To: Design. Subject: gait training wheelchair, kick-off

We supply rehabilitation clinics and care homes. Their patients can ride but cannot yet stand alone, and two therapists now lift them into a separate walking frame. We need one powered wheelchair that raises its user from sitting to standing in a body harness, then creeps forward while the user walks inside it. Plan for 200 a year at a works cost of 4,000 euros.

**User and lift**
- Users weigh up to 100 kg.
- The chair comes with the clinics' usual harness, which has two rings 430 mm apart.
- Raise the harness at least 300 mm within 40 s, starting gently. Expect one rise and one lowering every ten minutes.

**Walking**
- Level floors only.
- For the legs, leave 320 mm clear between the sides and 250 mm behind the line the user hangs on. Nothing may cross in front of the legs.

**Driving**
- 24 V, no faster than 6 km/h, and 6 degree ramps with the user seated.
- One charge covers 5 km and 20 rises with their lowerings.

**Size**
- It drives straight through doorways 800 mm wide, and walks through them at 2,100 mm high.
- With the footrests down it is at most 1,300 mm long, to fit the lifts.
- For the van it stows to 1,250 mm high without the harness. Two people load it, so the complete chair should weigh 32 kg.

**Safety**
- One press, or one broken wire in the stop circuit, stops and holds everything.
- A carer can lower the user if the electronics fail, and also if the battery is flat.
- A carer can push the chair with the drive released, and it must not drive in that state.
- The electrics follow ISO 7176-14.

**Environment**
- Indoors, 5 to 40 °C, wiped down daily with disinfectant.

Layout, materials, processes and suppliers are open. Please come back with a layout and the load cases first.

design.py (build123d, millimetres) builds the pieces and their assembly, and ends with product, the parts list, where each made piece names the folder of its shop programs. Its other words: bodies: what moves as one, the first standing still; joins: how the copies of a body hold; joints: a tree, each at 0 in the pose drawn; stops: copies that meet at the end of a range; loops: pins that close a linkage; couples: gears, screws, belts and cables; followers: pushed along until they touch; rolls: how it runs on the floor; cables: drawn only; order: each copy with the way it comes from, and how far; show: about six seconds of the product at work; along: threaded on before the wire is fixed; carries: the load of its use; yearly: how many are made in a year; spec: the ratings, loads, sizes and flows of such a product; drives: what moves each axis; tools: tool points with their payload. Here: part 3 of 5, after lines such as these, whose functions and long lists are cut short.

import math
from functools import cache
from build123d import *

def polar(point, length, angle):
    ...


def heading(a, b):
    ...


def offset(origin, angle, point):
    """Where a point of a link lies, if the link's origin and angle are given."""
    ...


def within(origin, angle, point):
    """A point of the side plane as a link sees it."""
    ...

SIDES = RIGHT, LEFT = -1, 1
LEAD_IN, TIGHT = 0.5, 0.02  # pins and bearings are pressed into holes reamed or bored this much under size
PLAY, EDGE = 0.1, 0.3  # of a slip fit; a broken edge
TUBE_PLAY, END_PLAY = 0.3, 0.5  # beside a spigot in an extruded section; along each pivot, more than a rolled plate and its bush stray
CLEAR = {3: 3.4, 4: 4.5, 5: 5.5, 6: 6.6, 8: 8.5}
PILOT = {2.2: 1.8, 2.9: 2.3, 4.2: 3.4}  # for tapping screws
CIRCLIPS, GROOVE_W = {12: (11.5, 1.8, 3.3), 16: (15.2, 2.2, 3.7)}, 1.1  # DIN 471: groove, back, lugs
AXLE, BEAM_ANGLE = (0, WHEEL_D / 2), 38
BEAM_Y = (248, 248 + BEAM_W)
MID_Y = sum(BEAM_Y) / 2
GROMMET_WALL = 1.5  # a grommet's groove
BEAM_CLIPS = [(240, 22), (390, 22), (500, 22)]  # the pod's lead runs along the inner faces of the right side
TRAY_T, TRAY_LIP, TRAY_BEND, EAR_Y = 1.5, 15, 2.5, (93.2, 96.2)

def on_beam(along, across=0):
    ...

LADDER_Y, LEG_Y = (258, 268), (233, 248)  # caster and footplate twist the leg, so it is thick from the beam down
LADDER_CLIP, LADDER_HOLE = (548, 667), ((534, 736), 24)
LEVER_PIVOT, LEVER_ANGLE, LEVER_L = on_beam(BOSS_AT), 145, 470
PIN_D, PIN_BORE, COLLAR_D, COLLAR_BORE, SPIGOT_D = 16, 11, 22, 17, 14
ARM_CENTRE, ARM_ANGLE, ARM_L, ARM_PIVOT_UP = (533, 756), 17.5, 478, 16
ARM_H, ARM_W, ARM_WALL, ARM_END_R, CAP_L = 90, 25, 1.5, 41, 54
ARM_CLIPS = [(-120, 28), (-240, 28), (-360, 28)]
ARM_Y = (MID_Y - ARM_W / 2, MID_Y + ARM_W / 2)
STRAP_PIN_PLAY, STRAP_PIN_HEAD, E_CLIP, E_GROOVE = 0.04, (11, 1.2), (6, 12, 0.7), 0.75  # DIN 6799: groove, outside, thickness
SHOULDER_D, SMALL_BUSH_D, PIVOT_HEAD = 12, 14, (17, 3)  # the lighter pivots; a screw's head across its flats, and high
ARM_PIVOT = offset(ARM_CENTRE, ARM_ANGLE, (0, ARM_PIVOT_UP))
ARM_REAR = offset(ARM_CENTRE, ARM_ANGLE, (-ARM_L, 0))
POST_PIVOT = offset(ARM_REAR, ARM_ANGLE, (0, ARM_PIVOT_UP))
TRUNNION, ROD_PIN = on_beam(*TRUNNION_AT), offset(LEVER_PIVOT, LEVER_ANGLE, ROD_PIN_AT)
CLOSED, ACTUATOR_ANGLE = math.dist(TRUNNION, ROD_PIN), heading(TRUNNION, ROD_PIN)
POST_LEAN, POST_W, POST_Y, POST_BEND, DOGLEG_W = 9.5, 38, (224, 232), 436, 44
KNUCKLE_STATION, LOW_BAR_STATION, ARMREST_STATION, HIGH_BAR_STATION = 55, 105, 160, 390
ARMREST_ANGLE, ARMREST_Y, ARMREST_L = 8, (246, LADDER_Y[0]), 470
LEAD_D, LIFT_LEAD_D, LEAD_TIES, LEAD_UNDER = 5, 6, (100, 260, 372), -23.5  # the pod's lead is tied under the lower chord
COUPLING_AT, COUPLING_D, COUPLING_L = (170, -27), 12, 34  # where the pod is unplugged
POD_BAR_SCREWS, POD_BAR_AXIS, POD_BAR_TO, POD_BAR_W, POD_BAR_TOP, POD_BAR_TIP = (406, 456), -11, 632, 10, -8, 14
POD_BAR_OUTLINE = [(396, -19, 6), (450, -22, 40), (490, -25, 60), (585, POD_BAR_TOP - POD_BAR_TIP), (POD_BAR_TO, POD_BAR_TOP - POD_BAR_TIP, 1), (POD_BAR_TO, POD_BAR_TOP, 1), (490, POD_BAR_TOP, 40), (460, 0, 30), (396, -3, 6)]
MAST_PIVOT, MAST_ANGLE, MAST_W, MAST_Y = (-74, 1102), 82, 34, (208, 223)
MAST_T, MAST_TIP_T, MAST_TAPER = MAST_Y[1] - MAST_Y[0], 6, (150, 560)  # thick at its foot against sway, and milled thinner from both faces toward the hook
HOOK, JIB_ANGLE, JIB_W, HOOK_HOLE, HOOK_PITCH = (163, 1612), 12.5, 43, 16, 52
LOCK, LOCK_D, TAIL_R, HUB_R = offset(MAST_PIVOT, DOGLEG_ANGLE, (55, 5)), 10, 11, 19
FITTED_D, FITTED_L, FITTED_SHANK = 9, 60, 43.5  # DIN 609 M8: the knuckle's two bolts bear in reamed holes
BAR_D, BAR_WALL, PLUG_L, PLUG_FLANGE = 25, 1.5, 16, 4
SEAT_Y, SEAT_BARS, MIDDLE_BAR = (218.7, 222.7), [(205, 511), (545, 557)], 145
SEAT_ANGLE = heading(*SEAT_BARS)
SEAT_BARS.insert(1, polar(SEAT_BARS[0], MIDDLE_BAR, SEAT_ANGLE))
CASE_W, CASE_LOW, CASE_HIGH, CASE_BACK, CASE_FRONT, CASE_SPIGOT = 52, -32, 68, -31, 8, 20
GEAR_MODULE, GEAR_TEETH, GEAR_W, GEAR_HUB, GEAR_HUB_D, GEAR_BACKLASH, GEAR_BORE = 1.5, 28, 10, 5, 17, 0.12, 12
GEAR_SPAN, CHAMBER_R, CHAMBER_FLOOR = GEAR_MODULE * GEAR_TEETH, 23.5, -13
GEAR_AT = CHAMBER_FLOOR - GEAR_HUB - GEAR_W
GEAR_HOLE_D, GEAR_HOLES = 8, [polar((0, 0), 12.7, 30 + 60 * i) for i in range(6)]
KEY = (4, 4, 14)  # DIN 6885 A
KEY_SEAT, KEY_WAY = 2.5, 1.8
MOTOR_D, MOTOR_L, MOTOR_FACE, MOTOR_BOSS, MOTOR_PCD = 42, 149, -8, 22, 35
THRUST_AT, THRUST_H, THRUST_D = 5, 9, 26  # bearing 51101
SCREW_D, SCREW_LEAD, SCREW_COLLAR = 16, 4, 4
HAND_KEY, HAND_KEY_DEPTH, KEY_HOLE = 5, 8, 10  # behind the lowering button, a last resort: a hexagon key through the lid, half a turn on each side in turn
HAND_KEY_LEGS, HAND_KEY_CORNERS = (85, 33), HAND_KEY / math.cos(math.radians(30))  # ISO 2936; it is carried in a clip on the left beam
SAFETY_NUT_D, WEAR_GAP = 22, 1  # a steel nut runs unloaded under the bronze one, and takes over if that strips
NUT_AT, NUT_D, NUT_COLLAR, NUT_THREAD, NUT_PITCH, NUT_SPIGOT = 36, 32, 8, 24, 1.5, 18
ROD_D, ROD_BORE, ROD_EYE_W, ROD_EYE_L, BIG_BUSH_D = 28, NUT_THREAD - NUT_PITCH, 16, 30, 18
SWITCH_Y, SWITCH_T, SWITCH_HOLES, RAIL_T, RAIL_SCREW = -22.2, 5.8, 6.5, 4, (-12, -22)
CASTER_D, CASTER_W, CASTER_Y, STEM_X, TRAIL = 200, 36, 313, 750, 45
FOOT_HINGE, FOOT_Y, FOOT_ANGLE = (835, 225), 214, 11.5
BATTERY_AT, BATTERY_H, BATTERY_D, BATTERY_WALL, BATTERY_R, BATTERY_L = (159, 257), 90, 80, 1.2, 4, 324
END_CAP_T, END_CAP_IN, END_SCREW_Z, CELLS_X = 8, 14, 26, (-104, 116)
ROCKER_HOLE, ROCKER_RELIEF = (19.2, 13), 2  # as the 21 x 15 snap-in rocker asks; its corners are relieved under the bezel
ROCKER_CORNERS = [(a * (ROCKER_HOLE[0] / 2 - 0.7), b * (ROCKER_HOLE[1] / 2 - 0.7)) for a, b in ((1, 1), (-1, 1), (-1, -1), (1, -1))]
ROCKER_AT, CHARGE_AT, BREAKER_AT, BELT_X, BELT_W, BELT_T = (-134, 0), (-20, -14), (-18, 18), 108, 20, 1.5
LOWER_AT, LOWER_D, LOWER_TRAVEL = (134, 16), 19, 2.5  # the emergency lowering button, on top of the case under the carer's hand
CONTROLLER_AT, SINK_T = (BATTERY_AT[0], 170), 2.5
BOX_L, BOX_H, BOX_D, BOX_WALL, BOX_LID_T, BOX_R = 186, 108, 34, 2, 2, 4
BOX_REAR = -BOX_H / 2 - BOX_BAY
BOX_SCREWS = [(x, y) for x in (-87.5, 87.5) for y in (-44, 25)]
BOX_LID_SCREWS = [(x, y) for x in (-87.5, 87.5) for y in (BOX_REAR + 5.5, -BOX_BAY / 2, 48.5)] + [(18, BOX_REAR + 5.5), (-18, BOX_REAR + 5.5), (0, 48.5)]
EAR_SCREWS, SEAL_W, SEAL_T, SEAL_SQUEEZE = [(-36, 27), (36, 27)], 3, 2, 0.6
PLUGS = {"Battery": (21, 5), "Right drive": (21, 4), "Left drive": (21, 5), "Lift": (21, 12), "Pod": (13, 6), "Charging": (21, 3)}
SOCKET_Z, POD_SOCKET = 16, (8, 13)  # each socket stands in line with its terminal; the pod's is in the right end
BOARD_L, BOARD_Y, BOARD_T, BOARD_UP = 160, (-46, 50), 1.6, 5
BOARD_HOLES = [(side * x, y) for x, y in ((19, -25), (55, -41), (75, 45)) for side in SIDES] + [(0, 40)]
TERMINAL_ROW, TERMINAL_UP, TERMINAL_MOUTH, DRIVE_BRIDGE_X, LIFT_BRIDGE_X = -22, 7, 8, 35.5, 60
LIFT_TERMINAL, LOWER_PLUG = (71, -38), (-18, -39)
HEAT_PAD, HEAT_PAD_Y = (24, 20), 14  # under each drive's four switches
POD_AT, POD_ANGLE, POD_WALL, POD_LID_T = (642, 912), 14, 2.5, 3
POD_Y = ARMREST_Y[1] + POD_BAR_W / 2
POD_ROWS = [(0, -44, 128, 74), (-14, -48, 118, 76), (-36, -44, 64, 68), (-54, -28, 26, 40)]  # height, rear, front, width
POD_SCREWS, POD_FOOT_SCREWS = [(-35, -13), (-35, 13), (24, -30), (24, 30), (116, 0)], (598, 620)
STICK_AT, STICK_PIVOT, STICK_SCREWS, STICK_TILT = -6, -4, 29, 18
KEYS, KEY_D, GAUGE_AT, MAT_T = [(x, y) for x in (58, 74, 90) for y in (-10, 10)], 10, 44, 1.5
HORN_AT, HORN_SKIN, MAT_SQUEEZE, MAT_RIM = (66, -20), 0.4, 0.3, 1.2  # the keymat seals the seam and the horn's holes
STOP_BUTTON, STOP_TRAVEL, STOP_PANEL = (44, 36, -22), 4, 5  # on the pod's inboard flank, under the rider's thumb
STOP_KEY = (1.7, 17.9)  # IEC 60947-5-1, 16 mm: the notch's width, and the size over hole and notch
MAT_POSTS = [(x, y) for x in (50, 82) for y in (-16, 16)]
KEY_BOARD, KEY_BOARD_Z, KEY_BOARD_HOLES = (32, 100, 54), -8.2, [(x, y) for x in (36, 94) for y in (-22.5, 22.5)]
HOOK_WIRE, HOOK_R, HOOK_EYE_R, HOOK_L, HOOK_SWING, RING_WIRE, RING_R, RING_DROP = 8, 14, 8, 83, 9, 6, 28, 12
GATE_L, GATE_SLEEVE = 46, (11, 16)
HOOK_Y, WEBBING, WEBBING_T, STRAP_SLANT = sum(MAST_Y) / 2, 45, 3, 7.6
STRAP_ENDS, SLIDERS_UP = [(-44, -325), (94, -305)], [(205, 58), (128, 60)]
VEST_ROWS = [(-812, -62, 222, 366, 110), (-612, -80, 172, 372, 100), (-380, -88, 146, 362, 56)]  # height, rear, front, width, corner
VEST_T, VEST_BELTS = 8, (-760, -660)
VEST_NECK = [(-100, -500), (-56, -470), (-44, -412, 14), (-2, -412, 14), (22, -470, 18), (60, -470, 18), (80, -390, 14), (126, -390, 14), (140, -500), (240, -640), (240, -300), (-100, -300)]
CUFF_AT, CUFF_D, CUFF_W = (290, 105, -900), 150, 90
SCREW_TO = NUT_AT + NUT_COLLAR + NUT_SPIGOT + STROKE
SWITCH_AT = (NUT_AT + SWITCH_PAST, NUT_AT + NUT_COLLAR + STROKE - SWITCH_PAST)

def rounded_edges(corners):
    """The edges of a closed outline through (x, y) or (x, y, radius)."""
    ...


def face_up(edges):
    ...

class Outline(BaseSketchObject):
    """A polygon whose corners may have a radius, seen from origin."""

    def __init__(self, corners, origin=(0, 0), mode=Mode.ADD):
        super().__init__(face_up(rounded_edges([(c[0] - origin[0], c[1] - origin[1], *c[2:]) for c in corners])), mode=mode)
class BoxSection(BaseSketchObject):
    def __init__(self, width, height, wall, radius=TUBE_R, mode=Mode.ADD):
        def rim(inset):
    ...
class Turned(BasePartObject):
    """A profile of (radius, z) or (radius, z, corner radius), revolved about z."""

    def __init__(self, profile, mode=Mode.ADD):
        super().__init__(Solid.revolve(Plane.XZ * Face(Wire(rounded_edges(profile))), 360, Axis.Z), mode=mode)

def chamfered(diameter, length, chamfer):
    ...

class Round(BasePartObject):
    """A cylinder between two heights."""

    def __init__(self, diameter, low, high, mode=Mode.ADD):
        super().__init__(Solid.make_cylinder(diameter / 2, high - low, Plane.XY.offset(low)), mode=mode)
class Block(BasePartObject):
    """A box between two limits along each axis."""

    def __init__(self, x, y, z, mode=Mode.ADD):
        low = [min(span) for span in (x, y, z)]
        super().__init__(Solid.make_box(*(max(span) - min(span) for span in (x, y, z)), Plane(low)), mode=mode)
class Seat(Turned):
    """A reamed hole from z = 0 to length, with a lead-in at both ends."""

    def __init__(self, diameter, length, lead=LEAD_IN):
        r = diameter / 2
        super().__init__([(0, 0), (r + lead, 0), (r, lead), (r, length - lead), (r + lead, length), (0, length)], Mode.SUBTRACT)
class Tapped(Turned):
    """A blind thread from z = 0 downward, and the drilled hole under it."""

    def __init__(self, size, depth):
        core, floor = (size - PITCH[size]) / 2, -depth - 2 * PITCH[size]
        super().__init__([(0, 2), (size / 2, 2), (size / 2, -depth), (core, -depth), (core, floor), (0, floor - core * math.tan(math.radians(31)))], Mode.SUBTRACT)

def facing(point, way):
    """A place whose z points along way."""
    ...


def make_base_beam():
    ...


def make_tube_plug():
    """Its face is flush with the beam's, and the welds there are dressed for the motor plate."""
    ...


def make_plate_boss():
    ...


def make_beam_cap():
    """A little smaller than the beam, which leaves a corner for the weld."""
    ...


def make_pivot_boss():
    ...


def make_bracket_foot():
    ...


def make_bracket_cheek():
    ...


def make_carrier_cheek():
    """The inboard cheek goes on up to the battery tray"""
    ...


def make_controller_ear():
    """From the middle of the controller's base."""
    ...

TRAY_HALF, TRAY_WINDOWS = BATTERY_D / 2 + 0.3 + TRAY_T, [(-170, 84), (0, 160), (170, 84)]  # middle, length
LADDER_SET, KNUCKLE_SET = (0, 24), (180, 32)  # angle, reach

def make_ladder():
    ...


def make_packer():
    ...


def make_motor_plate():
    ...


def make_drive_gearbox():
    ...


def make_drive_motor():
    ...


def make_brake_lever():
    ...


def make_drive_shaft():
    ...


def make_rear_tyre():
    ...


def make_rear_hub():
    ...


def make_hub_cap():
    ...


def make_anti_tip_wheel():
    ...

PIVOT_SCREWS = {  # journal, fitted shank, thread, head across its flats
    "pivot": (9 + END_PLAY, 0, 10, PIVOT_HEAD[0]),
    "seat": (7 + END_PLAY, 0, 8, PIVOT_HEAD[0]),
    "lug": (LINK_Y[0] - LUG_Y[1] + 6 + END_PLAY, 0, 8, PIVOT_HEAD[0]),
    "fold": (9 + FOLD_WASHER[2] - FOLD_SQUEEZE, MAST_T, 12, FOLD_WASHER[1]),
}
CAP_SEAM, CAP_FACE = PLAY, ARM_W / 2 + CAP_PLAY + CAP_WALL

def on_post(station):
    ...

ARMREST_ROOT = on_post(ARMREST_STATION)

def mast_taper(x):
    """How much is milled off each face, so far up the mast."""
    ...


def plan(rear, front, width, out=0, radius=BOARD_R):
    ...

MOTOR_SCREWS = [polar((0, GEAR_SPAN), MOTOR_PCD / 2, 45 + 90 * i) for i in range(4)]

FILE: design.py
def make_spur_gear():
    pitch, angle = GEAR_SPAN / 2, math.radians(20)
    base, tip, root = pitch * math.cos(angle), pitch + GEAR_MODULE, pitch - 1.25 * GEAR_MODULE

    def half(r):
        """Half the tooth's angle at this radius."""
        there = math.acos(min(base / r, 1))
        return math.degrees((math.pi * GEAR_MODULE - GEAR_BACKLASH) / 4 / pitch + math.tan(angle) - angle - math.tan(there) + there)

    def flank(at, way, radii):
        return [polar((0, 0), r, at + way * half(r)) for r in radii]

    step, radii, edges = 360 / GEAR_TEETH, (base, (base + tip) / 2, tip), []
    for tooth in range(GEAR_TEETH):
        at = tooth * step
        rising, falling = flank(at, -1, radii), flank(at, 1, radii[::-1])
        gap = [falling[-1], polar((0, 0), root, at + step / 2), flank(at + step, -1, radii)[0]]
        edges += [Edge.make_three_point_arc(*arc) for arc in (rising, (rising[-1], polar((0, 0), tip, at), falling[0]), falling, gap)]
    with BuildPart() as gear:
        with BuildSketch():
            add(face_up(edges))
        extrude(amount=GEAR_W)
        Round(GEAR_HUB_D, GEAR_W, GEAR_W + GEAR_HUB)
        Seat(GEAR_BORE, GEAR_W + GEAR_HUB, EDGE)
        with Locations(*GEAR_HOLES):
            Hole(GEAR_HOLE_D / 2)
        Block((0, GEAR_BORE / 2 + KEY_WAY), (-KEY[0] / 2, KEY[0] / 2), (0, GEAR_W + GEAR_HUB), Mode.SUBTRACT)
    return gear.part


def keyed_shaft(profile):
    """A shaft that ends in the seat of a spur gear, with its keyway and circlip groove."""
    r = GEAR_BORE / 2 - 0.005
    with BuildPart() as shaft:
        Turned([(0, GEAR_AT - 2.2), (r - 0.3, GEAR_AT - 2.2), (r, GEAR_AT - 1.9), (r, GEAR_AT - 1.1), (5.75, GEAR_AT - 1.1), (5.75, GEAR_AT), (r, GEAR_AT), (r, profile[0][1]), *profile])
        with BuildSketch(Plane.YZ.offset(GEAR_BORE / 2 - KEY_SEAT)):
            with Locations((0, (GEAR_AT + CHAMBER_FLOOR) / 2)):
                SlotOverall(KEY[2], KEY[0], rotation=90)
        extrude(amount=KEY[1], mode=Mode.SUBTRACT)
    return shaft.part


def make_lead_screw():
    collar, tail = THRUST_AT + THRUST_H, GEAR_AT - 2.2
    with BuildPart() as screw:
        add(keyed_shaft([(10, collar), (10, collar + SCREW_COLLAR), (SCREW_D / 2, collar + SCREW_COLLAR), (SCREW_D / 2, SCREW_TO - 1), (SCREW_D / 2 - 1, SCREW_TO), (0, SCREW_TO)]))
        with BuildSketch(Plane.XY.offset(tail)):
            RegularPolygon(HAND_KEY / 2, 6, major_radius=False, rotation=30)
        extrude(amount=HAND_KEY_DEPTH, mode=Mode.SUBTRACT)
        with Locations((0, 0, SCREW_TO)):
            Tapped(6, END_THREAD)
    return screw.part


END_THREAD = 12


def make_safety_nut():
    """Two dogs on the lead nut keep it from turning."""
    with BuildPart() as nut:
        Round(SAFETY_NUT_D, THRUST_AT + THRUST_H + SCREW_COLLAR, NUT_AT - WEAR_GAP)
        Round(SCREW_D + 4 * PLAY, 0, NUT_AT, Mode.SUBTRACT)
        Block((-SAFETY_NUT_D, SAFETY_NUT_D), (-2, 2), (NUT_AT - 2 * WEAR_GAP - 2, NUT_AT), Mode.SUBTRACT)
    return nut.part


def make_lead_nut():
    with BuildPart() as nut:
        Round(NUT_D, NUT_AT, NUT_AT + NUT_COLLAR)
        Round(NUT_THREAD, NUT_AT, NUT_AT + NUT_COLLAR + NUT_SPIGOT)
        Block((0.5 - SAFETY_NUT_D / 2, SAFETY_NUT_D / 2 - 0.5), (-2, 2), (NUT_AT - WEAR_GAP - 2, NUT_AT))
        Round(SCREW_D + PLAY, 0, SCREW_TO, Mode.SUBTRACT)
    return nut.part


def make_lift_motor():
    with BuildPart() as motor:
        Round(MOTOR_D, MOTOR_FACE, MOTOR_FACE + MOTOR_L - 32)
        Round(MOTOR_D - 6, MOTOR_FACE, MOTOR_FACE + MOTOR_L)  # brake and encoder
        Round(MOTOR_BOSS, MOTOR_FACE - 2.5, MOTOR_FACE)
        Round(15.1, MOTOR_FACE - 2.5, MOTOR_FACE + 10, Mode.SUBTRACT)
        with Locations(*[(x, y - GEAR_SPAN, MOTOR_FACE) for x, y in MOTOR_SCREWS]):
            Hole(4 / 2, 9)
    return motor.part


def make_lift_motor_shaft():
    return keyed_shaft([(7.5, CHAMBER_FLOOR), (7.5, MOTOR_FACE + 10), (0, MOTOR_FACE + 10)])


ROD_FROM, ROD_TO, ROD_BORE_TO = NUT_AT + NUT_COLLAR, round(CLOSED) + 15, 284


ROD_THREAD, ROD_NOSE = NUT_SPIGOT + 3, 4


def make_push_rod():
    r, mouth = ROD_D / 2, ROD_FROM + ROD_THREAD
    with BuildPart() as rod:
        Turned([
            (NUT_THREAD / 2, ROD_FROM), (r - LEAD_IN, ROD_FROM), (r, ROD_FROM + LEAD_IN), (r, ROD_TO - ROD_NOSE), (r - ROD_NOSE, ROD_TO), (0, ROD_TO),
            (0, ROD_BORE_TO + ROD_BORE / 2 * math.tan(math.radians(20))), (ROD_BORE / 2, ROD_BORE_TO), (ROD_BORE / 2, mouth), (NUT_THREAD / 2, mouth),
        ])
        for way in (-1, 1):
            Block((way * ROD_EYE_W / 2, way * r), (-r, r), (ROD_TO - ROD_EYE_L, ROD_TO), Mode.SUBTRACT)
        with Locations(facing((-ROD_EYE_W / 2, 0, CLOSED), (1, 0, 0))):
            Seat(BIG_BUSH_D, ROD_EYE_W)
    return rod.part


# Battery
END_SCREW_X, LOWER_SEAT = BATTERY_L / 2 - END_CAP_IN / 2, facing((LOWER_AT[0], BATTERY_H / 2, LOWER_AT[1]), (0, 1, 0))


def end_screws(x, inset=0):
    return [facing((x, way * (BATTERY_H / 2 - inset), z), (0, way, 0)) for way in (-1, 1) for z in (-END_SCREW_Z, END_SCREW_Z)]


def make_battery_case():
    with BuildPart() as case:
        with BuildSketch(Plane.YZ):
            BoxSection(BATTERY_H, BATTERY_D, BATTERY_WALL, BATTERY_R)
        extrude(amount=BATTERY_L / 2, both=True)
        with Locations(*end_screws(-END_SCREW_X), *end_screws(END_SCREW_X)):
            Hole(CLEAR[3] / 2, 2 * BATTERY_WALL)
        with BuildSketch(Plane.XY.offset(BATTERY_D / 2)):
            with Locations(ROCKER_AT):
                Rectangle(*ROCKER_HOLE)
                with Locations(*ROCKER_CORNERS):
                    Circle(ROCKER_RELIEF / 2)
        extrude(amount=-BATTERY_WALL, mode=Mode.SUBTRACT)
        with Locations(LOWER_SEAT):
            Hole(LOWER_D / 2 + PLAY, 2 * BATTERY_WALL)
    return case.part


def battery_cap(holes):
    """Its plug points to +x, from the case's end."""
    inset = BATTERY_WALL + 0.2
    with BuildPart() as cap:
        with BuildSketch(Plane.YZ):
            RectangleRounded(BATTERY_H, BATTERY_D, BATTERY_R + 2)
        extrude(amount=-END_CAP_T)
        fillet(cap.edges().group_by(Axis.X)[0], 4)
        with BuildSketch(Plane.YZ):
            RectangleRounded(BATTERY_H - 2 * inset, BATTERY_D - 2 * inset, BATTERY_R)
        extrude(amount=END_CAP_IN)
        with BuildSketch(Plane.YZ.offset(2.5 - END_CAP_T)):
            RectangleRounded(BATTERY_H - 2 * inset - 4, BATTERY_D - 2 * inset - 4, BATTERY_R)
            with GridLocations(BATTERY_H, 2 * END_SCREW_Z, 2, 2):
                Rectangle(23, 8, mode=Mode.SUBTRACT)  # bosses for the screws
        extrude(amount=END_CAP_T + END_CAP_IN, mode=Mode.SUBTRACT)
        with Locations(*end_screws(END_CAP_IN / 2, inset)):
            Hole(PILOT[2.9] / 2, 8.7)
        for (y, z), size in holes:
            with Locations(facing((-END_CAP_T, y, z), (-1, 0, 0))):
                Hole(size / 2 + 0.15, 2.5)
    return cap.part


def make_battery_socket_cap():
    return battery_cap([(CHARGE_AT, PLUGS["Charging"][0]), (BREAKER_AT, 12)])


def make_battery_lead_cap():
    return battery_cap([((0, 0), 16)])


def make_cell_block():
    floor = BATTERY_WALL - BATTERY_H / 2
    with BuildPart() as block:
        with BuildSketch(Plane.YZ.offset(CELLS_X[0])):
            with Locations((floor + 42, 0)):
                RectangleRounded(84, 76, 9)
        extrude(amount=CELLS_X[1] - CELLS_X[0])
    return block.part


def make_battery_belt():
    def loop(out):
        low, half = -BATTERY_H / 2 - TRAY_T, TRAY_HALF + out
        side = [(low - out, half, TRAY_BEND + TRAY_T + out), (low + TRAY_LIP, half), (BATTERY_H / 2 + out, BATTERY_D / 2 + out, BATTERY_R + out)]
        return side + [(y, -z, *radius) for y, z, *radius in reversed(side)]

    with BuildPart() as belt:
        with BuildSketch(Plane.YZ):
            Outline(loop(BELT_T))
            Outline(loop(0), mode=Mode.SUBTRACT)
        extrude(amount=BELT_W / 2, both=True)
        Block((-BELT_W / 2 - 3, BELT_W / 2 + 3), (BATTERY_H / 2 + 0.5, BATTERY_H / 2 + 9), (-20, 14))  # cam buckle
    return belt.part

def make_rocker_switch():
    with BuildPart() as switch:
        Block((-10.5, 10.5), (-7.5, 7.5), (0, 2))
        Block((-9.5, 9.5), (-6.35, 6.35), (-11, 0))
        with BuildSketch(Plane.XZ):
            Outline([(-8.3, 2), (8.3, 2), (8.3, 5), (0, 3.3), (-8.3, 3.1)])
        extrude(amount=5, both=True)
        with Locations((-3.5, 0, -14), (3.5, 0, -14)):
            Box(0.8, 4.8, 6.2)
    return switch.part


def make_lowering_switch():
    r = LOWER_D / 2
    with BuildPart() as body:
        Turned([(7.35, 2), (10.2, 2), (11, 1.2), (11, 0), (r, 0), (r, -16), (r - 1, -16), (r - 1, -30), (0, -30), (0, -0.5 - LOWER_TRAVEL), (7.35, -0.5 - LOWER_TRAVEL)])
        with GridLocations(4.75, 0, 3, 1):
            Block((-0.25, 0.25), (-1.4, 1.4), (-37, -30))
    return body.part


def make_lowering_button():
    with BuildPart() as button:
        Turned([(0, -0.5), (7.25, -0.5), (7.25, 5, 0.25), (0, 5)])
    return button.part


def make_circuit_breaker():
    with BuildPart() as breaker:
        Round(12, -2.5, 4)
        Round(7, 4, 9)
        Block((-7.5, 7.5), (-14, 14), (-34, -2.5))
    return breaker.part


def ring_nut(thread, across, height):
    with BuildPart() as nut:
        with BuildSketch():
            RegularPolygon(across / 2, 6, major_radius=False)
            Circle(thread / 2, mode=Mode.SUBTRACT)
        extrude(amount=height)
    return nut.part


def make_cable_gland():
    with BuildPart() as gland:
        with BuildSketch():
            RegularPolygon(9.5, 6, major_radius=False)
        extrude(amount=3.5)
        Turned([(0, -8), (8, -8), (8, 0), (7.6, 0), (7.6, 5.5), (10.6, 5.5), (10.6, 19), (7.6, 25), (0, 25)])
        Hole(4.5)
    return gland.part


# Controller: z = 0 is the inner face of its base; the sockets go into the housing with their cores soldered on, and are wired to the board before the cover goes on
def on_wall(x):
    return Location((x, BOX_REAR, SOCKET_Z), (90, 0, 0))


SOCKET_SEATS = [
    ("Battery", on_wall(0)), ("Right drive", on_wall(DRIVE_BRIDGE_X)), ("Left drive", on_wall(-DRIVE_BRIDGE_X)),
    ("Lift", on_wall(LIFT_TERMINAL[0])), ("Lift", on_wall(-LIFT_TERMINAL[0])), ("Pod", facing((BOX_L / 2, *POD_SOCKET), (1, 0, 0))),
]


def ear_screws(x):
    return [facing((side * x, *at), (side, 0, 0)) for side in (1, -1) for at in EAR_SCREWS]


def make_controller_base():
    with BuildPart() as base:
        with BuildSketch():
            RectangleRounded(BOX_L, BOX_H, BOX_R)
            with Locations(*BOARD_HOLES):
                Circle(3 / 2, mode=Mode.SUBTRACT)
            with Locations(*BOX_SCREWS):
                Circle(CLEAR[3] / 2, mode=Mode.SUBTRACT)
        extrude(amount=SINK_T)
    return base.part


def box_plan(inset=0, front=BOX_H / 2):
    return [(x * (BOX_L / 2 - inset), y, max(BOX_R - inset, 1)) for x, y in ((-1, BOX_REAR + inset), (1, BOX_REAR + inset), (1, front - inset), (-1, front - inset))]


def make_controller_housing():
    half, ledge, seat, edge = BOX_L / 2 - 1, 4, BOX_D - SEAL_T + SEAL_SQUEEZE, -BOX_H / 2
    with BuildPart() as housing:
        with BuildSketch():
            Outline(box_plan())
            Outline(box_plan(BOX_WALL), mode=Mode.SUBTRACT)
        extrude(amount=seat)
        with BuildSketch(Plane.XY.offset(seat)):
            Outline(box_plan())
            Outline(box_plan(ledge), mode=Mode.SUBTRACT)
        extrude(amount=-2)
        with BuildSketch():  # the bay's floor
            Outline(box_plan(front=edge - TUBE_PLAY))
        extrude(amount=-BOX_WALL)
        Block((-half, half), (edge - 4, edge + 4), (0, BOX_WALL))  # laps the base's edge
        for x, y in BOX_SCREWS:
            Block((x - math.copysign(4, x), math.copysign(half, x)), (y - 4, y + 4), (0, 13))
        for side in SIDES:
            for y, z in EAR_SCREWS:
                Block((side * (half - 10), side * half), (y - 4.5, y + 4.5), (z - 4.5, seat))
        with Locations(*BOX_LID_SCREWS):  # the cover stops on these
            Round(6.5, BOX_D - 10, seat)
            Round(5, seat, BOX_D)
            Round(PILOT[2.9], BOX_D - 8.5, BOX_D, Mode.SUBTRACT)
        with Locations(*BOX_SCREWS):
            Hole(PILOT[2.9] / 2, 11)
        with Locations(*ear_screws(BOX_L / 2)):
            Hole(PILOT[4.2] / 2, 10.5)
        for kind, place in SOCKET_SEATS:
            with Locations(place):
                Hole(PLUGS[kind][0] / 2 + 0.15, BOX_WALL)
    return housing.part


def make_controller_seal():
    with BuildPart() as seal:
        with BuildSketch():
            Outline(box_plan())
            Outline(box_plan(SEAL_W), mode=Mode.SUBTRACT)
        extrude(amount=SEAL_T)
    return seal.part


def make_controller_cover():
    with BuildPart() as cover:
        with BuildSketch():
            Outline(box_plan())
        extrude(amount=BOX_LID_T)
        fillet(cover.edges().group_by(Axis.Z)[-1], 1)
        with Locations(*BOX_LID_SCREWS):
            Hole(CLEAR[3] / 2)
    return cover.part


def circuit_board(x, y, holes, size):
    with BuildPart() as card:
        with BuildSketch():
            Outline([(x[0], y[0], 2), (x[1], y[0], 2), (x[1], y[1], 2), (x[0], y[1], 2)])
            with Locations(*holes):
                Circle(size / 2, mode=Mode.SUBTRACT)
        extrude(amount=BOARD_T)
    return card.part


def make_power_board():
    return circuit_board((-BOARD_L / 2, BOARD_L / 2), BOARD_Y, BOARD_HOLES, 3.2)


def make_heat_pad():
    with BuildPart() as pad:
        Box(*HEAT_PAD, BOARD_UP, align=(Align.CENTER, Align.CENTER, Align.MIN))
    return pad.part


def contacts(kind):
    shell, poles = PLUGS[kind]
    return PolarLocations(0.2 * shell, poles, 90 + 180 / poles), min(0.07 * shell, 0.4 * shell / poles)


def socket_tail(kind):
    return PLUGS[kind][0] - 5


def plug_length(kind):
    return 2 * PLUGS[kind][0] + 6


@cache
def make_panel_socket(kind):
    """The battery's has the pins, so that its live plug is shrouded."""
    r, tail = PLUGS[kind][0] / 2, socket_tail(kind)
    with BuildPart() as socket:
        Turned([(0, -tail), (r - 2, -tail), (r - 2, -7), (r, -7), (r, 0), (r + 2.5, 0), (r + 2.5, 2.5), (r - 0.5, 2.5), (r - 0.5, 11), (r - 2, 11), (r - 2, 2.5), (0, 2.5)])
        Block((-1, 1), (r - 3, r - 1.5), (2.5, 11))  # key
        places, radius = contacts(kind)
        with places:
            if kind == "Battery":
                Round(2 * radius, 2.5, 8)
            else:
                Round(2 * radius + PLAY, -3, 2.5, Mode.SUBTRACT)
    return socket.part


@cache
def make_lead_plug(kind):
    r, end = PLUGS[kind][0] / 2, plug_length(kind)
    with BuildPart() as plug:
        Turned([(0, 3), (r - 2.1, 3), (r - 2.1, 11), (r - 0.5, 11), (r - 0.5, 3), (r + 2, 3), (r + 2, 16), (r, 17), (r, end - 10), (r - 1.5, end - 9), (r - 1.5, end - 4), (r - 3, end), (0, end)])
        Block((-1.1, 1.1), (r - 3.2, r - 2.1), (3, 11), Mode.SUBTRACT)
        places, radius = contacts(kind)
        with places:
            if kind == "Battery":
                Round(2 * radius + PLAY, 3, 9, Mode.SUBTRACT)
            else:
                Round(2 * radius, -2.5, 3)
    return plug.part


def panel_ring(kind):
    return ring_nut(PLUGS[kind][0], PLUGS[kind][0] + 3, 4)


def make_coupling_half():
    r = COUPLING_D / 2
    with BuildPart() as half:
        Turned([(0, 0), (r, 0), (r, 10), (r - 1, 11), (r - 1, COUPLING_L - 10), (LEAD_D / 2 + 1, COUPLING_L), (0, COUPLING_L)])
    return half.part


CLIP_REACH = 7.5  # from a clip's screw to its lead


def make_p_clip(diameter):
    """From its screw's seat; what it holds runs along x."""
    r = diameter / 2
    with BuildPart() as clip:
        with BuildSketch(Plane.YZ):
            with Locations((CLIP_REACH, r + 1)):
                Circle(r + 1)
            Outline([(-4, 0), (CLIP_REACH, 0), (CLIP_REACH, 2), (-4, 2)])
            with Locations((CLIP_REACH, r + 1)):
                Circle(r, mode=Mode.SUBTRACT)
        extrude(amount=4, both=True)
        Hole(CLEAR[3] / 2)
    return clip.part


def make_hand_key():
    """From its clip, with the long leg along x."""
    (long, short), knee, bend = HAND_KEY_LEGS, 16, 7.5
    with BuildPart() as key:
        with BuildLine() as path:
            FilletPolyline((knee + HAND_KEY / 2 - long, 0), (knee, 0), (knee, HAND_KEY / 2 - short), radius=bend)
        with BuildSketch(Plane.YZ.offset(knee + HAND_KEY / 2 - long)):
            RegularPolygon(HAND_KEY_CORNERS / 2, 6)
        sweep(path=path.wire())
    return key.part


def make_grommet(panel, lead):
    with BuildPart() as grommet:
        bore, groove, lip = (lead / 2 + n * GROMMET_WALL for n in range(3))
        Turned([(bore, 1.5), (lip, 1.5, 1), (lip, 0), (groove, 0), (groove, -panel), (lip, -panel), (lip, -panel - 1.5, 1), (bore, -panel - 1.5)])
    return grommet.part


def make_cable_tie(width, height):
    """Drawn shut round a bundle of this size."""
    with BuildPart() as tie:
        with BuildSketch():
            for out, mode in ((1, Mode.ADD), (0, Mode.SUBTRACT)):
                if width == height:
                    Circle(width / 2 + out, mode=mode)
                else:
                    Outline([(x * (width / 2 + out), y * (height / 2 + out), out) for x, y in ((-1, -1), (1, -1), (1, 1), (-1, 1))], mode=mode)
            with Locations((0, -height / 2 - 2)):
                Rectangle(5, 3.6)
        extrude(amount=2.5)
    return tie.part


# Joystick pod
def pod_body(inset, rows):
    sections = []
    for z, rear, front, width in rows:
        corners = [(rear + inset, inset - width / 2), (front - 2 * inset, inset - width / 2), (front - 2 * inset, width / 2 - inset), (rear + inset, width / 2 - inset)]
        sections.append(Pos(0, 0, z) * Wire(rounded_edges([(*corner, 0.45 * width - inset) for corner in corners])))
    return Solid.make_loft(sections)


def under_pod(x):
    """The top of the pod's bar, as the pod sees it."""
    along, up = within(POD_AT, POD_ANGLE, offset(ARMREST_ROOT, ARMREST_ANGLE, (x, POD_BAR_TOP)))
    return Location((along, 0, up), (0, POD_ANGLE - ARMREST_ANGLE, 0))


POD_INLET, INLET_D = facing((-46.5, 0, -28), (-1, 0, 0)), LEAD_D + 2 * GROMMET_WALL
STOP_SEAT = facing(STOP_BUTTON, (0, 1, 0))


def pod_rim(inset):
    _, rear, front, width = POD_ROWS[0]
    return [(x, y * (width / 2 - inset), 0.45 * width - inset) for x, y in ((rear + inset, -1), (front - inset, -1), (front - inset, 1), (rear + inset, 1))]


def make_pod_shell():
    with BuildPart(mode=Mode.PRIVATE) as room:
        add(pod_body(POD_WALL, [(1, *POD_ROWS[0][1:]), POD_ROWS[1], POD_ROWS[2], (-44, -38, 44, 58)]))
        with Locations(*POD_SCREWS):
            Round(8, POD_ROWS[-1][0], 2, Mode.SUBTRACT)
        with Locations(*[under_pod(x) for x in POD_FOOT_SCREWS]):
            Round(11, 0, 14, Mode.SUBTRACT)
        with BuildSketch(Plane.XY.offset(-4)):  # the ledge under the keymat's rim
            Outline(pod_rim(-POD_WALL))
            Outline(pod_rim(MAT_RIM + 3), mode=Mode.SUBTRACT)
        extrude(amount=6, mode=Mode.SUBTRACT)
    with BuildPart() as shell:
        add(pod_body(0, POD_ROWS))
        add(room.part, mode=Mode.SUBTRACT)
        with BuildSketch():
            Outline(pod_rim(MAT_RIM))
        extrude(amount=MAT_SQUEEZE - MAT_T, mode=Mode.SUBTRACT)
        with Locations(under_pod(POD_BAR_TO)):
            Block((-120, 0.5), (-POD_BAR_W / 2 - 0.2, POD_BAR_W / 2 + 0.2), (-20, 0), Mode.SUBTRACT)
        with Locations(STOP_SEAT):  # a flat boss through the flank; the nut stands free on it, and a spanner reaches it from above
            Round(28, -STOP_PANEL, 0)
            Round(28, -STOP_PANEL - 6, -STOP_PANEL, Mode.SUBTRACT)
            Round(22, 0, 8, Mode.SUBTRACT)
            Hole(16.2 / 2, STOP_PANEL)
            Block((-STOP_KEY[0] / 2, STOP_KEY[0] / 2), (0, STOP_KEY[1] - 16.2 / 2), (-STOP_PANEL, 0), Mode.SUBTRACT)
        with Locations(*[under_pod(x) for x in POD_FOOT_SCREWS]):
            Hole(PILOT[4.2] / 2, 12)
        with Locations(*POD_SCREWS):
            Hole(PILOT[2.9] / 2, 8)
        with Locations(POD_INLET):
            Round(INLET_D, -6, 2, Mode.SUBTRACT)
            Round(16, -2.5, -0.5)
            Round(16, -0.5, 3, Mode.SUBTRACT)
            Round(15, -6, -2.5, Mode.SUBTRACT)
            Hole(INLET_D / 2, 4)
    return shell.part


STICK_HOLES = [(STICK_AT + a * STICK_SCREWS / 2, b * STICK_SCREWS / 2) for a in (-1, 1) for b in (-1, 1)]


def make_pod_lid():
    with BuildPart() as lid:
        with BuildSketch():
            Outline(pod_rim(0))
        extrude(amount=POD_LID_T)
        fillet(lid.edges().group_by(Axis.Z)[-1], 2)
        with Locations(*KEY_BOARD_HOLES):
            Round(6, KEY_BOARD_Z + BOARD_T, 0)
            Round(PILOT[2.2], KEY_BOARD_Z, 0, Mode.SUBTRACT)
        with BuildSketch():
            with Locations((STICK_AT, 0)):
                Circle(15)
            with Locations(*POD_SCREWS, *STICK_HOLES):
                Circle(CLEAR[3] / 2)
            with Locations(*KEYS):
                Circle(KEY_D / 2 + 0.3)
            with Locations((GAUGE_AT, 0)):
                SlotOverall(28.6, 4.6, rotation=90)
            with Locations(HORN_AT):
                with GridLocations(3.5, 3.5, 3, 2):
                    Circle(1)
        extrude(amount=POD_LID_T, mode=Mode.SUBTRACT)
    return lid.part


def keymat_top():
    with BuildPart() as top:
        with BuildSketch(Plane.XY.offset(-MAT_T)):
            Outline(pod_rim(MAT_RIM + 0.2))
            with Locations((STICK_AT, 0)):  # the joystick has a gasket of its own
                RectangleRounded(37, 37, 3, mode=Mode.SUBTRACT)
            with Locations(*KEY_BOARD_HOLES):
                Circle(3, mode=Mode.SUBTRACT)
            with Locations(*POD_SCREWS):
                Circle(1.5, mode=Mode.SUBTRACT)
        extrude(amount=MAT_T)
        with Locations(HORN_AT):
            Turned([(0, 0), (6.5, 0), (6, HORN_SKIN - MAT_T), (0, HORN_SKIN - MAT_T)], Mode.SUBTRACT)
        with Locations(*KEYS):
            Turned([(0, 0), (KEY_D / 2, 0), (KEY_D / 2 - 0.2, POD_LID_T + 1.5, 1), (0, POD_LID_T + 1.5)])
        with BuildSketch():
            with Locations((GAUGE_AT, 0)):
                SlotOverall(28, 4, rotation=90)  # the battery gauge shines through it
        extrude(amount=POD_LID_T, taper=2)
    return top.part


def keymat_plungers():
    with BuildPart() as plungers:
        with Locations(*KEYS):
            Round(4, -MAT_T - 0.5, -MAT_T)
        with Locations(*MAT_POSTS):  # the key board presses these against the lid
            Turned([(0, -MAT_T), (2, -MAT_T), (1.7, KEY_BOARD_Z + BOARD_T), (0, KEY_BOARD_Z + BOARD_T)])
    return plungers.part


def make_keymat():
    with BuildPart() as mat:
        add(keymat_top())
        add(keymat_plungers())
    return mat.part


def make_key_board():
    return circuit_board(KEY_BOARD[:2], (-KEY_BOARD[2] / 2, KEY_BOARD[2] / 2), KEY_BOARD_HOLES, 2.4)


def make_joystick_base():
    with BuildPart() as base:
        with BuildSketch():
            RectangleRounded(36, 36, 3)
        extrude(amount=-26)
        with Locations((0, 0, STICK_PIVOT)):
            Sphere(14, mode=Mode.SUBTRACT)
        with GridLocations(STICK_SCREWS, STICK_SCREWS, 2, 2):
            Hole(3 / 2, 8)
    return base.part


def make_joystick():
    with BuildPart() as stick:
        Sphere(13.9)
        Turned([(0, 8), (6, 8), (14.5, 15), (14.5, 18), (12, 20), (13, 23), (9, 25), (10, 28), (6, 31), (13, 38, 4), (13, 52, 9), (0, 52)])
    return stick.part


def make_stop_body():
    with BuildPart() as body:
        Turned([(6.7, 5), (10, 5, 1.2), (10, 0), (8, 0), (8, -9.5), (7.2, -9.5), (7.2, -19.5), (0, -19.5), (0, -5), (6.7, -5)])
        Block((PLAY - STOP_KEY[0] / 2, STOP_KEY[0] / 2 - PLAY), (7, STOP_KEY[1] - 8.4), (-2, 0))  # key
        with GridLocations(6, 6, 2, 2):
            Block((-1.4, 1.4), (-0.25, 0.25), (-25.5, -19.5))
    return body.part


def make_stop_head():
    with BuildPart() as head:
        Turned([(0, STOP_TRAVEL - 5), (6.6, STOP_TRAVEL - 5), (6.6, STOP_TRAVEL + 5), (15, STOP_TRAVEL + 5, 1.5), (15, 21, 7), (0, 21)])
    return head.part


def make_pod_bar():
    """Deepest at the armrest's nose, where a hand on the pod bends it most."""
    with BuildPart() as bar:
        with BuildSketch():
            Outline(POD_BAR_OUTLINE)
            with Locations(*[(x, POD_BAR_AXIS) for x in POD_BAR_SCREWS]):
                Circle(CLEAR[6] / 2, mode=Mode.SUBTRACT)
        extrude(amount=POD_BAR_W)
        with Locations(*[facing((x, POD_BAR_TOP, POD_BAR_W / 2), (0, 1, 0)) for x in POD_FOOT_SCREWS]):
            Hole(CLEAR[4] / 2)
    return bar.part


# Harness
HOOK_PLATE = MAST_T - 2 * mast_taper(within(MAST_PIVOT, MAST_ANGLE, HOOK)[0] - HOOK_HOLE / 2)  # the arm's thickness under the hook
HOOK_BOW = HOOK_HOLE / 2 + math.sqrt((HOOK_R - HOOK_WIRE / 2)**2 - (HOOK_PLATE / 2)**2) - 0.02  # the wide end's centre, under the hole's
HOOK_HANG = HOOK_BOW - HOOK_R  # the wire's middle there
HOOK_EYE = HOOK_HANG + HOOK_L - HOOK_EYE_R
HOOK_TAPER = math.degrees(math.asin((HOOK_R - HOOK_EYE_R) / (HOOK_EYE - HOOK_BOW)))
HOOK_NOSE = polar((0, -HOOK_BOW), HOOK_R, -HOOK_TAPER)


def wire_loop(corners, plane, wire):
    path = plane * Wire(rounded_edges(corners))
    with BuildPart() as loop:
        with BuildSketch(Plane(path @ 0, z_dir=path % 0)):
            Circle(wire / 2)
        sweep(path=path)
    return loop.part


def make_snap_hook():
    """From the middle of the hole that it hangs in: from its nose over the wide end, down the back, and round the eye to the gate's rivet."""
    with BuildPart() as hook:
        with BuildLine(Plane.YZ) as path:
            bow = CenterArc((0, -HOOK_BOW), HOOK_R, -HOOK_TAPER, 180 + 2 * HOOK_TAPER)
            eye = CenterArc((0, -HOOK_EYE), HOOK_EYE_R, 180 + HOOK_TAPER, 180 - 2 * HOOK_TAPER)
            Line(bow @ 1, eye @ 0)
            Line(eye @ 1, polar(HOOK_NOSE, GATE_L, -90 - HOOK_TAPER))
        with BuildSketch(Plane(path.wire() @ 0, z_dir=path.wire() % 0)):
            Circle(HOOK_WIRE / 2)
        sweep(path=path.wire())
    return hook.part


def make_hook_gate():
    """Shut, and locked by its sleeve; from the hook's nose. Its rivet and spring are left off"""
    (sleeve, length), r = GATE_SLEEVE, HOOK_WIRE / 2
    with BuildPart() as gate:
        Turned([(0, 0), (r, 0), (r, 8), (sleeve / 2, 8, 1), (sleeve / 2, 8 + length, 1), (r, 8 + length), (r, GATE_L), (0, GATE_L)])
    return gate.part


RING_BAR = RING_R + RING_DROP
RING_TOP = polar((0, (HOOK_WIRE + RING_WIRE) / 2), HOOK_HANG + HOOK_L, HOOK_SWING - 90)


def make_harness_ring():
    return wire_loop([(-RING_R, 0, RING_R), (-RING_R, -RING_BAR, 6), (RING_R, -RING_BAR, 6), (RING_R, 0, RING_R)], Plane.XZ, RING_WIRE)


def strap_plane(side):
    up = polar((0, 0), 1, 90 - side * STRAP_SLANT)
    return Plane((RING_TOP[0], side * HOOK_Y, RING_TOP[1] - RING_BAR), x_dir=(1, 0, 0), z_dir=(0, -up[1], up[0]))


def slider_places(side):
    """An adjuster half way down each strap, and one at the vest."""
    return [Location(strap_plane(side)) * Rot(0, 0, heading((0, 0), end)) * Pos(math.hypot(*end) - back, 0) for end, backs in zip(STRAP_ENDS, SLIDERS_UP) for back in backs]


def make_strap_slider():
    with BuildPart() as slider:
        with BuildSketch():
            RectangleRounded(26, WEBBING + 8, 4)
            Rectangle(18, WEBBING, mode=Mode.SUBTRACT)
        extrude(amount=3.5, both=True)
        Box(26, WEBBING, WEBBING_T, mode=Mode.SUBTRACT)
    return slider.part


def vest_body(out):
    sections = [Pos(0, 0, z) * Wire(rounded_edges(plan(rear, front, width, out, radius))) for z, rear, front, width, radius in VEST_ROWS]
    return Solid.make_loft(sections, ruled=True)


def buckle_face(height):
    """x runs along the belt."""
    (hem, _, low, *_), (waist, _, high, *_) = VEST_ROWS[:2]
    return Plane((low + (high - low) * (height - hem) / (waist - hem) + 12, 0, height), x_dir=(0, 1, 0), z_dir=(1, 0, 0)).location


def make_buckle_button():
    with BuildPart() as button:
        with BuildSketch():
            RectangleRounded(18, 32, 4)
        extrude(amount=2)
        fillet(button.edges().group_by(Axis.Z)[-1], 1)
    return button.part


def make_chest_clasp():
    with BuildPart() as clasp:
        with BuildSketch():
            RectangleRounded(54, WEBBING + 4, 8)
            with GridLocations(25, 0, 2, 1):
                RectangleRounded(20, WEBBING - 4, 4, mode=Mode.SUBTRACT)
        extrude(amount=1.5)
    return clasp.part


def make_harness():
    hem, (x, y, z) = VEST_ROWS[0][0], CUFF_AT
    with BuildPart() as belts:
        add(vest_body(WEBBING_T))
        add(vest_body(-1), mode=Mode.SUBTRACT)
        with BuildSketch(Plane.XZ):
            with Locations(*[(0, height) for height in VEST_BELTS]):
                Rectangle(600, WEBBING)
            for along in (-26, 104):
                Outline([(along - WEBBING / 2, hem + 4), (along + WEBBING / 2, hem + 4), (along + WEBBING / 2, -480), (along - WEBBING / 2, -480)])
        extrude(amount=HOOK_Y, both=True, mode=Mode.INTERSECT)
    with BuildPart() as harness:
        add(vest_body(0))
        add(vest_body(-VEST_T), mode=Mode.SUBTRACT)
        with BuildSketch(Plane.XZ):
            Outline(VEST_NECK)
        extrude(amount=HOOK_Y, both=True, mode=Mode.SUBTRACT)
        with BuildSketch(Plane.YZ.offset(120)):
            Outline([(-35, hem - 1), (35, hem - 1), (50, -630), (130, -480), (-130, -480), (-50, -630)])
        extrude(amount=150, mode=Mode.SUBTRACT)
        add(belts.part)
        for height in VEST_BELTS:
            with Locations(buckle_face(height)):
                Block((-30, 30), (-26, 26), (-20, 0))  # buckle
        for side in SIDES:
            with BuildSketch(strap_plane(side)):
                for end in STRAP_ENDS:
                    with Locations(Rot(0, 0, heading((0, 0), end))):
                        Outline([(0, -14), (40, -WEBBING / 2), (math.hypot(*end), -WEBBING / 2), (math.hypot(*end), WEBBING / 2), (40, WEBBING / 2), (0, 14)])
            extrude(amount=WEBBING_T / 2, both=True)
            with Locations(facing(strap_plane(side).origin, (1, 0, 0))):
                Round(RING_WIRE + 2 * WEBBING_T, -21, 21)
                Round(RING_WIRE, -RING_R, RING_R, Mode.SUBTRACT)
            with BuildSketch(Plane.XZ.offset(side * y)):
                Outline([(x - 90, hem + 20), (x - 90, hem + 8), (x - 30, z + CUFF_D / 2 - 10), (x - 10, z + CUFF_D / 2 - 6)])
            extrude(amount=WEBBING / 2, both=True)
            with Locations(facing((x, side * y, z), (1, 0, 0))):
                Turned([(CUFF_D / 2 - VEST_T, -CUFF_W / 2, 3), (CUFF_D / 2, -CUFF_W / 2, 3), (CUFF_D / 2, CUFF_W / 2, 3), (CUFF_D / 2 - VEST_T, CUFF_W / 2, 3)])  # thigh cuff
    return harness.part


# Standard parts
BUTTON_HEAD = {3: (5.7, 1.65, 2), 4: (7.6, 2.2, 2.5), 5: (9.5, 2.75, 3), 6: (10.5, 3.3, 4), 8: (14, 4.4, 5)}  # ISO 7380: across, high, key
SUNK_HEAD = {4: (8.96, 2.5), 6: (13.44, 4)}  # ISO 10642: across, key
PAN_HEAD = {2.2: (4.2, 1.8), 2.9: (5.5, 2.4), 4.2: (8, 3.5)}
BEARINGS = {608: (8, 12.5, 22, 7), 6001: (12, 17.1, 28, 8)}  # bore, inner ring, outside, width


def socket_screw(profile, key, top, depth):
    with BuildPart() as screw:
        Turned(profile)
        with BuildSketch(Plane.XY.offset(top)):
            RegularPolygon(key / 2, 6, major_radius=False)
        extrude(amount=-depth, mode=Mode.SUBTRACT)
    return screw.part


def screw_tip(size, length):
    return [(0, -length), (0.4 * size, -length), (size / 2, 0.1 * size - length)]


@cache
def make_button_screw(size, length):
    across, high, key = BUTTON_HEAD[size]
    return socket_screw([*screw_tip(size, length), (size / 2, 0), (across / 2, 0), (across / 2, 0.15 * high), (0.4 * across, 0.62 * high), (0.22 * across, high), (0, high)], key, high, 0.55 * high)


@cache
def make_sunk_screw(size, length):
    across, key = SUNK_HEAD[size]
    return socket_screw([*screw_tip(size, length), (size / 2, (size - across) / 2), (across / 2, 0), (0, 0)], key, 0, size / 2)


@cache
def make_shoulder_screw(diameter, shoulder):
    """ISO 7379, M8."""
    r = diameter / 2 - 0.015
    return socket_screw([*screw_tip(8, shoulder + 13), (4, -shoulder), (r, -shoulder), (r, 0), (8, 0), (8, 6.3), (7.3, 7), (0, 7)], 5, 7, 4.2)


def make_fitted_bolt():
    r = FITTED_D / 2 - 0.005
    with BuildPart() as bolt:
        with BuildSketch():
            RegularPolygon(13 / 2, 6, major_radius=False)
        extrude(amount=5.3)
        Turned([*screw_tip(8, FITTED_L), (4, -FITTED_SHANK), (r, 1 - FITTED_SHANK), (r, 0), (0, 0)])
    return bolt.part


def make_set_screw(size, length):
    return socket_screw([*screw_tip(size, length), (size / 2, 0), (0, 0)], size / 2, 0, 0.6 * size)


@cache
def make_tapping_screw(size, length):
    across, high = PAN_HEAD[size]
    with BuildPart() as screw:
        Turned([(0, -length), (0.1 * size, -length), (size / 2, 0.8 * size - length), (size / 2, 0), (across / 2, 0), (across / 2, 0.55 * high), (0.33 * across, high), (0, high)])
        with BuildSketch(Plane.XY.offset(high)):
            Rectangle(0.55 * across, 0.12 * across)
            Rectangle(0.12 * across, 0.55 * across)
        extrude(amount=-high / 2, mode=Mode.SUBTRACT)
    return screw.part


def make_lock_nut(size, across, flats, height):
    with BuildPart() as nut:
        add(ring_nut(size, across, flats))
        Turned([(size / 2, flats), (0.47 * across, flats), (0.4 * across, height), (size / 2, height)])
    return nut.part


def ring(bore, outside, width):
    with BuildPart() as piece:
        Round(outside, 0, width)
        Hole(bore / 2)
    return piece.part


@cache
def make_inner_ring(number):
    bore, inner, _, width = BEARINGS[number]
    return ring(bore, inner, width)


@cache
def make_outer_ring(number):
    _, inner, outside, width = BEARINGS[number]
    return ring(inner + 0.6, outside, width)


THRUST_BALL, THRUST_TRACK = 4.762, (GEAR_BORE + THRUST_D) / 4


def thrust_washer(bore, outside):
    with BuildPart() as washer:
        Round(outside, 0, (THRUST_H - 0.55 * THRUST_BALL) / 2)
        Hole(bore / 2)
        fillet(washer.edges().filter_by(GeomType.CIRCLE).group_by(Axis.Z)[0], 0.3)
        with Locations((0, 0, THRUST_H / 2 + 0.02 * THRUST_BALL - 0.02)):
            Torus(THRUST_TRACK, 0.52 * THRUST_BALL, mode=Mode.SUBTRACT)
    return washer.part


def make_thrust_balls():
    with BuildPart() as balls:
        Cylinder(THRUST_TRACK + 0.58 * THRUST_BALL, 0.35 * THRUST_BALL)  # the cage
        Hole(THRUST_TRACK - 0.58 * THRUST_BALL)
        with PolarLocations(THRUST_TRACK, 11):
            Sphere(THRUST_BALL / 2)
    return balls.part


@cache
def make_flanged_bush(bore, length):
    r, flange = bore / 2, bore / 2 + 4
    with BuildPart() as bush:
        Turned([(r, 1 - length), (r + 0.8, 1 - length), (r + 1, 1.6 - length), (r + 1, 0), (flange, 0), (flange, 1), (r, 1, 0.9)])
    return bush.part


@cache
def make_dowel(diameter, length):
    with BuildPart() as pin:
        Turned(chamfered(diameter, length, diameter / 10))
    return pin.part


@cache
def make_circlip(shaft):
    groove, back, lug = CIRCLIPS[shaft]
    with BuildPart() as clip:
        with BuildSketch():
            with Locations((0, 0.2 * back)):
                Circle(groove / 2 + 0.8 * back)
            with Locations((-3.35, -0.3 * groove), (3.35, -0.3 * groove)):
                Rectangle(3.4, groove / 2 + lug, align=(Align.CENTER, Align.MAX))
            Circle(groove / 2 + lug, mode=Mode.INTERSECT)
            Circle(groove / 2, mode=Mode.SUBTRACT)
            Rectangle(3.3, groove, align=(Align.CENTER, Align.MAX), mode=Mode.SUBTRACT)
        extrude(amount=1)
    return clip.part


def make_e_clip():
    """Open toward +x."""
    groove, outside, thickness = E_CLIP
    with BuildPart() as clip:
        with BuildSketch():
            Circle(outside / 2)
            Circle(groove / 2, mode=Mode.SUBTRACT)
            Outline([(0, -0.43 * groove), (outside / 4, -0.43 * groove), (outside / 2, -0.55 * groove), (outside / 2, 0.55 * groove), (outside / 4, 0.43 * groove), (0, 0.43 * groove)], mode=Mode.SUBTRACT)
        extrude(amount=thickness)
    return clip.part


@cache
def make_key(width, height, length):
    with BuildPart() as key:
        with BuildSketch():
            SlotOverall(length, width)
        extrude(amount=height)
    return key.part


LOCK_GRIP = 25


def make_lock_pin():
    r = LOCK_D / 2 - 0.03
    with BuildPart() as pin:
        Turned([(0, -LOCK_GRIP - 7), (r - 1, -LOCK_GRIP - 7), (r, -LOCK_GRIP - 6), (r, 0), (7, 0), (6, 4), (8, 7), (8, 8), (3.5, 8), (3.5, 10.5), (0, 10.5)])
    return pin.part


# Places
def way(angle, sideways=0):
    x, z = polar((0, 0), 1, angle)
    return [round(x, 5), sideways, round(z, 5)]


def upright(point, angle=0, y=0):
    """Its XY is the side plane, as seen from the right."""
    return Location(Plane((point[0], y, point[1]), x_dir=way(angle), z_dir=(0, -1, 0)))


def flat(side, faces, point, angle=0):
    """A flat piece between two side planes; the same piece serves both sides."""
    return upright(point, angle, max(side * y for y in faces))


def outward(side, y, point, angle=0):
    return Location(Plane((point[0], side * y, point[1]), x_dir=way(angle), z_dir=(0, side, 0)))


def inward(side, y, point, angle=0):
    return Location(Plane((point[0], side * y, point[1]), x_dir=way(angle), z_dir=(0, -side, 0)))


def level(point, angle=0, y=0):
    """x along the angle, y to the left."""
    return Location(Plane((point[0], y, point[1]), x_dir=way(angle), z_dir=way(angle + 90)))


def aimed(point, angle, y=0):
    """z along the angle, x to the left."""
    return Location(Plane((point[0], y, point[1]), x_dir=(0, 1, 0), z_dir=way(angle)))


def actuator(side):
    return aimed(TRUNNION, ACTUATOR_ANGLE, side * MID_Y)


def on_screw(side, z=0):
    return actuator(side) * Pos(0, 0, z)


def on_motor(side, z=0):
    return actuator(side) * Location((0, GEAR_SPAN, z), (0, 0, 180 / GEAR_TEETH))


def on_switch(side, end):
    """End 0 is the closed one."""
    return actuator(side) * Location((0, SWITCH_Y, SWITCH_AT[end]), (0, 90 - 180 * end, 0))


def on_stem(side, z):
    return Pos(STEM_X, side * CASTER_Y, z)


def on_caster(side, y, angle=0):
    return outward(side, CASTER_Y + y, (STEM_X - TRAIL, CASTER_D / 2), angle)


def foot_hinge(side):
    return level(FOOT_HINGE, FOOT_ANGLE, side * FOOT_Y)


def hinge_block(side):
    return foot_hinge(side) * Rot(0, 0, 90 + 90 * side)


def on_lever(point):
    return offset(LEVER_PIVOT, LEVER_ANGLE, point)


def on_arm(point):
    return offset(ARM_CENTRE, ARM_ANGLE, point)


def on_armrest(point):
    return offset(ARMREST_ROOT, ARMREST_ANGLE, point)


def either_face(side, faces, point):
    """Two places that point away from each other."""
    return [inward(side, faces[0], point), outward(side, faces[1], point)]


def on_hook(side):
    return Location((HOOK[0], side * HOOK_Y, HOOK[1]), (0, -HOOK_SWING, 0))


def key_seat(shaft, depth, z):
    return Location(Plane((shaft / 2 - depth, 0, z), x_dir=(0, 0, 1), z_dir=(1, 0, 0)))


BATTERY, CONTROLLER = aimed(on_beam(*BATTERY_AT), BEAM_ANGLE), level(on_beam(*CONTROLLER_AT), BEAM_ANGLE) * Rot(0, 0, -90)
SOCKET_CAP, LEAD_CAP = BATTERY * Pos(-BATTERY_L / 2, 0, 0), BATTERY * Location((BATTERY_L / 2, 0, 0), (0, 0, 180))
CHARGE_SOCKET, BREAKER = (SOCKET_CAP * facing((-END_CAP_T, *at), (-1, 0, 0)) for at in (CHARGE_AT, BREAKER_AT))
GLAND = LEAD_CAP * facing((-END_CAP_T, 0, 0), (-1, 0, 0))
SOCKETS = {kind: [CONTROLLER * place for name, place in SOCKET_SEATS if name == kind] for kind in PLUGS}
NUT_SEATS = {kind: [at * Pos(0, 0, -BOX_WALL - 4) for at in places] for kind, places in SOCKETS.items()}
POD, HARNESS = level(POD_AT, POD_ANGLE, RIGHT * POD_Y), level(HOOK)
SEAT = level(SEAT_BARS[0], SEAT_ANGLE) * Pos(0, 0, BAR_D / 2)
BACK = level(POST_PIVOT, POST_LEAN - 90) * Pos(0, 0, BAR_D / 2)
BACK_BARS = [on_post(LOW_BAR_STATION), on_post(HIGH_BAR_STATION)]

ARM_INSIDE, CAP_FACES = (ARM_Y[0] + ARM_WALL, ARM_Y[1] - ARM_WALL), (MID_Y - CAP_FACE, MID_Y + CAP_FACE)
JOURNAL = {kind: sizes[0] for kind, sizes in PIVOT_SCREWS.items()}
TRUNNION_HEADS = [MID_Y + side * (CASE_W / 2 + JOURNAL["pivot"]) for side in SIDES]
ARM_ENDS = [upright(at, ARM_ANGLE + turn, s * MID_Y) for s in SIDES for at, turn in ((ARM_CENTRE, 0), (ARM_REAR, 180))]
TURNED_OVER = Rot(180, 0, 0)
SET_SCREW_SEATS = [(ARM_PIVOT, 0, LADDER_SET[0]), (POST_PIVOT, POST_LEAN, KNUCKLE_SET[0])]
CLIPS = [inward(RIGHT, BEAM_Y[0], on_beam(*at), BEAM_ANGLE + 180) for at in BEAM_CLIPS] + [inward(RIGHT, LADDER_Y[0], LADDER_CLIP, -85)]
CLIPS += [inward(RIGHT, ARM_Y[0], on_arm(at), ARM_ANGLE + 180) for at in ARM_CLIPS]
KEY_CLIP = inward(LEFT, BEAM_Y[0], on_beam(*BEAM_CLIPS[0]), BEAM_ANGLE)
COUPLING = aimed(on_armrest(COUPLING_AT), ARMREST_ANGLE, RIGHT * sum(ARMREST_Y) / 2)
GATE_SEAT = facing((0, *HOOK_NOSE), (0, *polar((0, 0), 1, -90 - HOOK_TAPER)))

if __name__ == "__main__":
    bush_7, bush_9, bush_17 = make_flanged_bush(SHOULDER_D, 7), make_flanged_bush(SHOULDER_D, 9), make_flanged_bush(PIN_D, 17)
    beam, boss, foot, cheek, carrier, ear = make_base_beam(), make_pivot_boss(), make_bracket_foot(), make_bracket_cheek(), make_carrier_cheek(), make_controller_ear()
    ladder, packer, motor_plate, tube_plug, plate_boss, beam_cap = make_ladder(), make_packer(), make_motor_plate(), make_tube_plug(), make_plate_boss(), make_beam_cap()
    gearbox, drive_motor, brake_lever, drive_shaft = make_drive_gearbox(), make_drive_motor(), make_brake_lever(), make_drive_shaft()
    tyre, hub, hub_cap, tip_wheel = make_rear_tyre(), make_rear_hub(), make_hub_cap(), make_anti_tip_wheel()
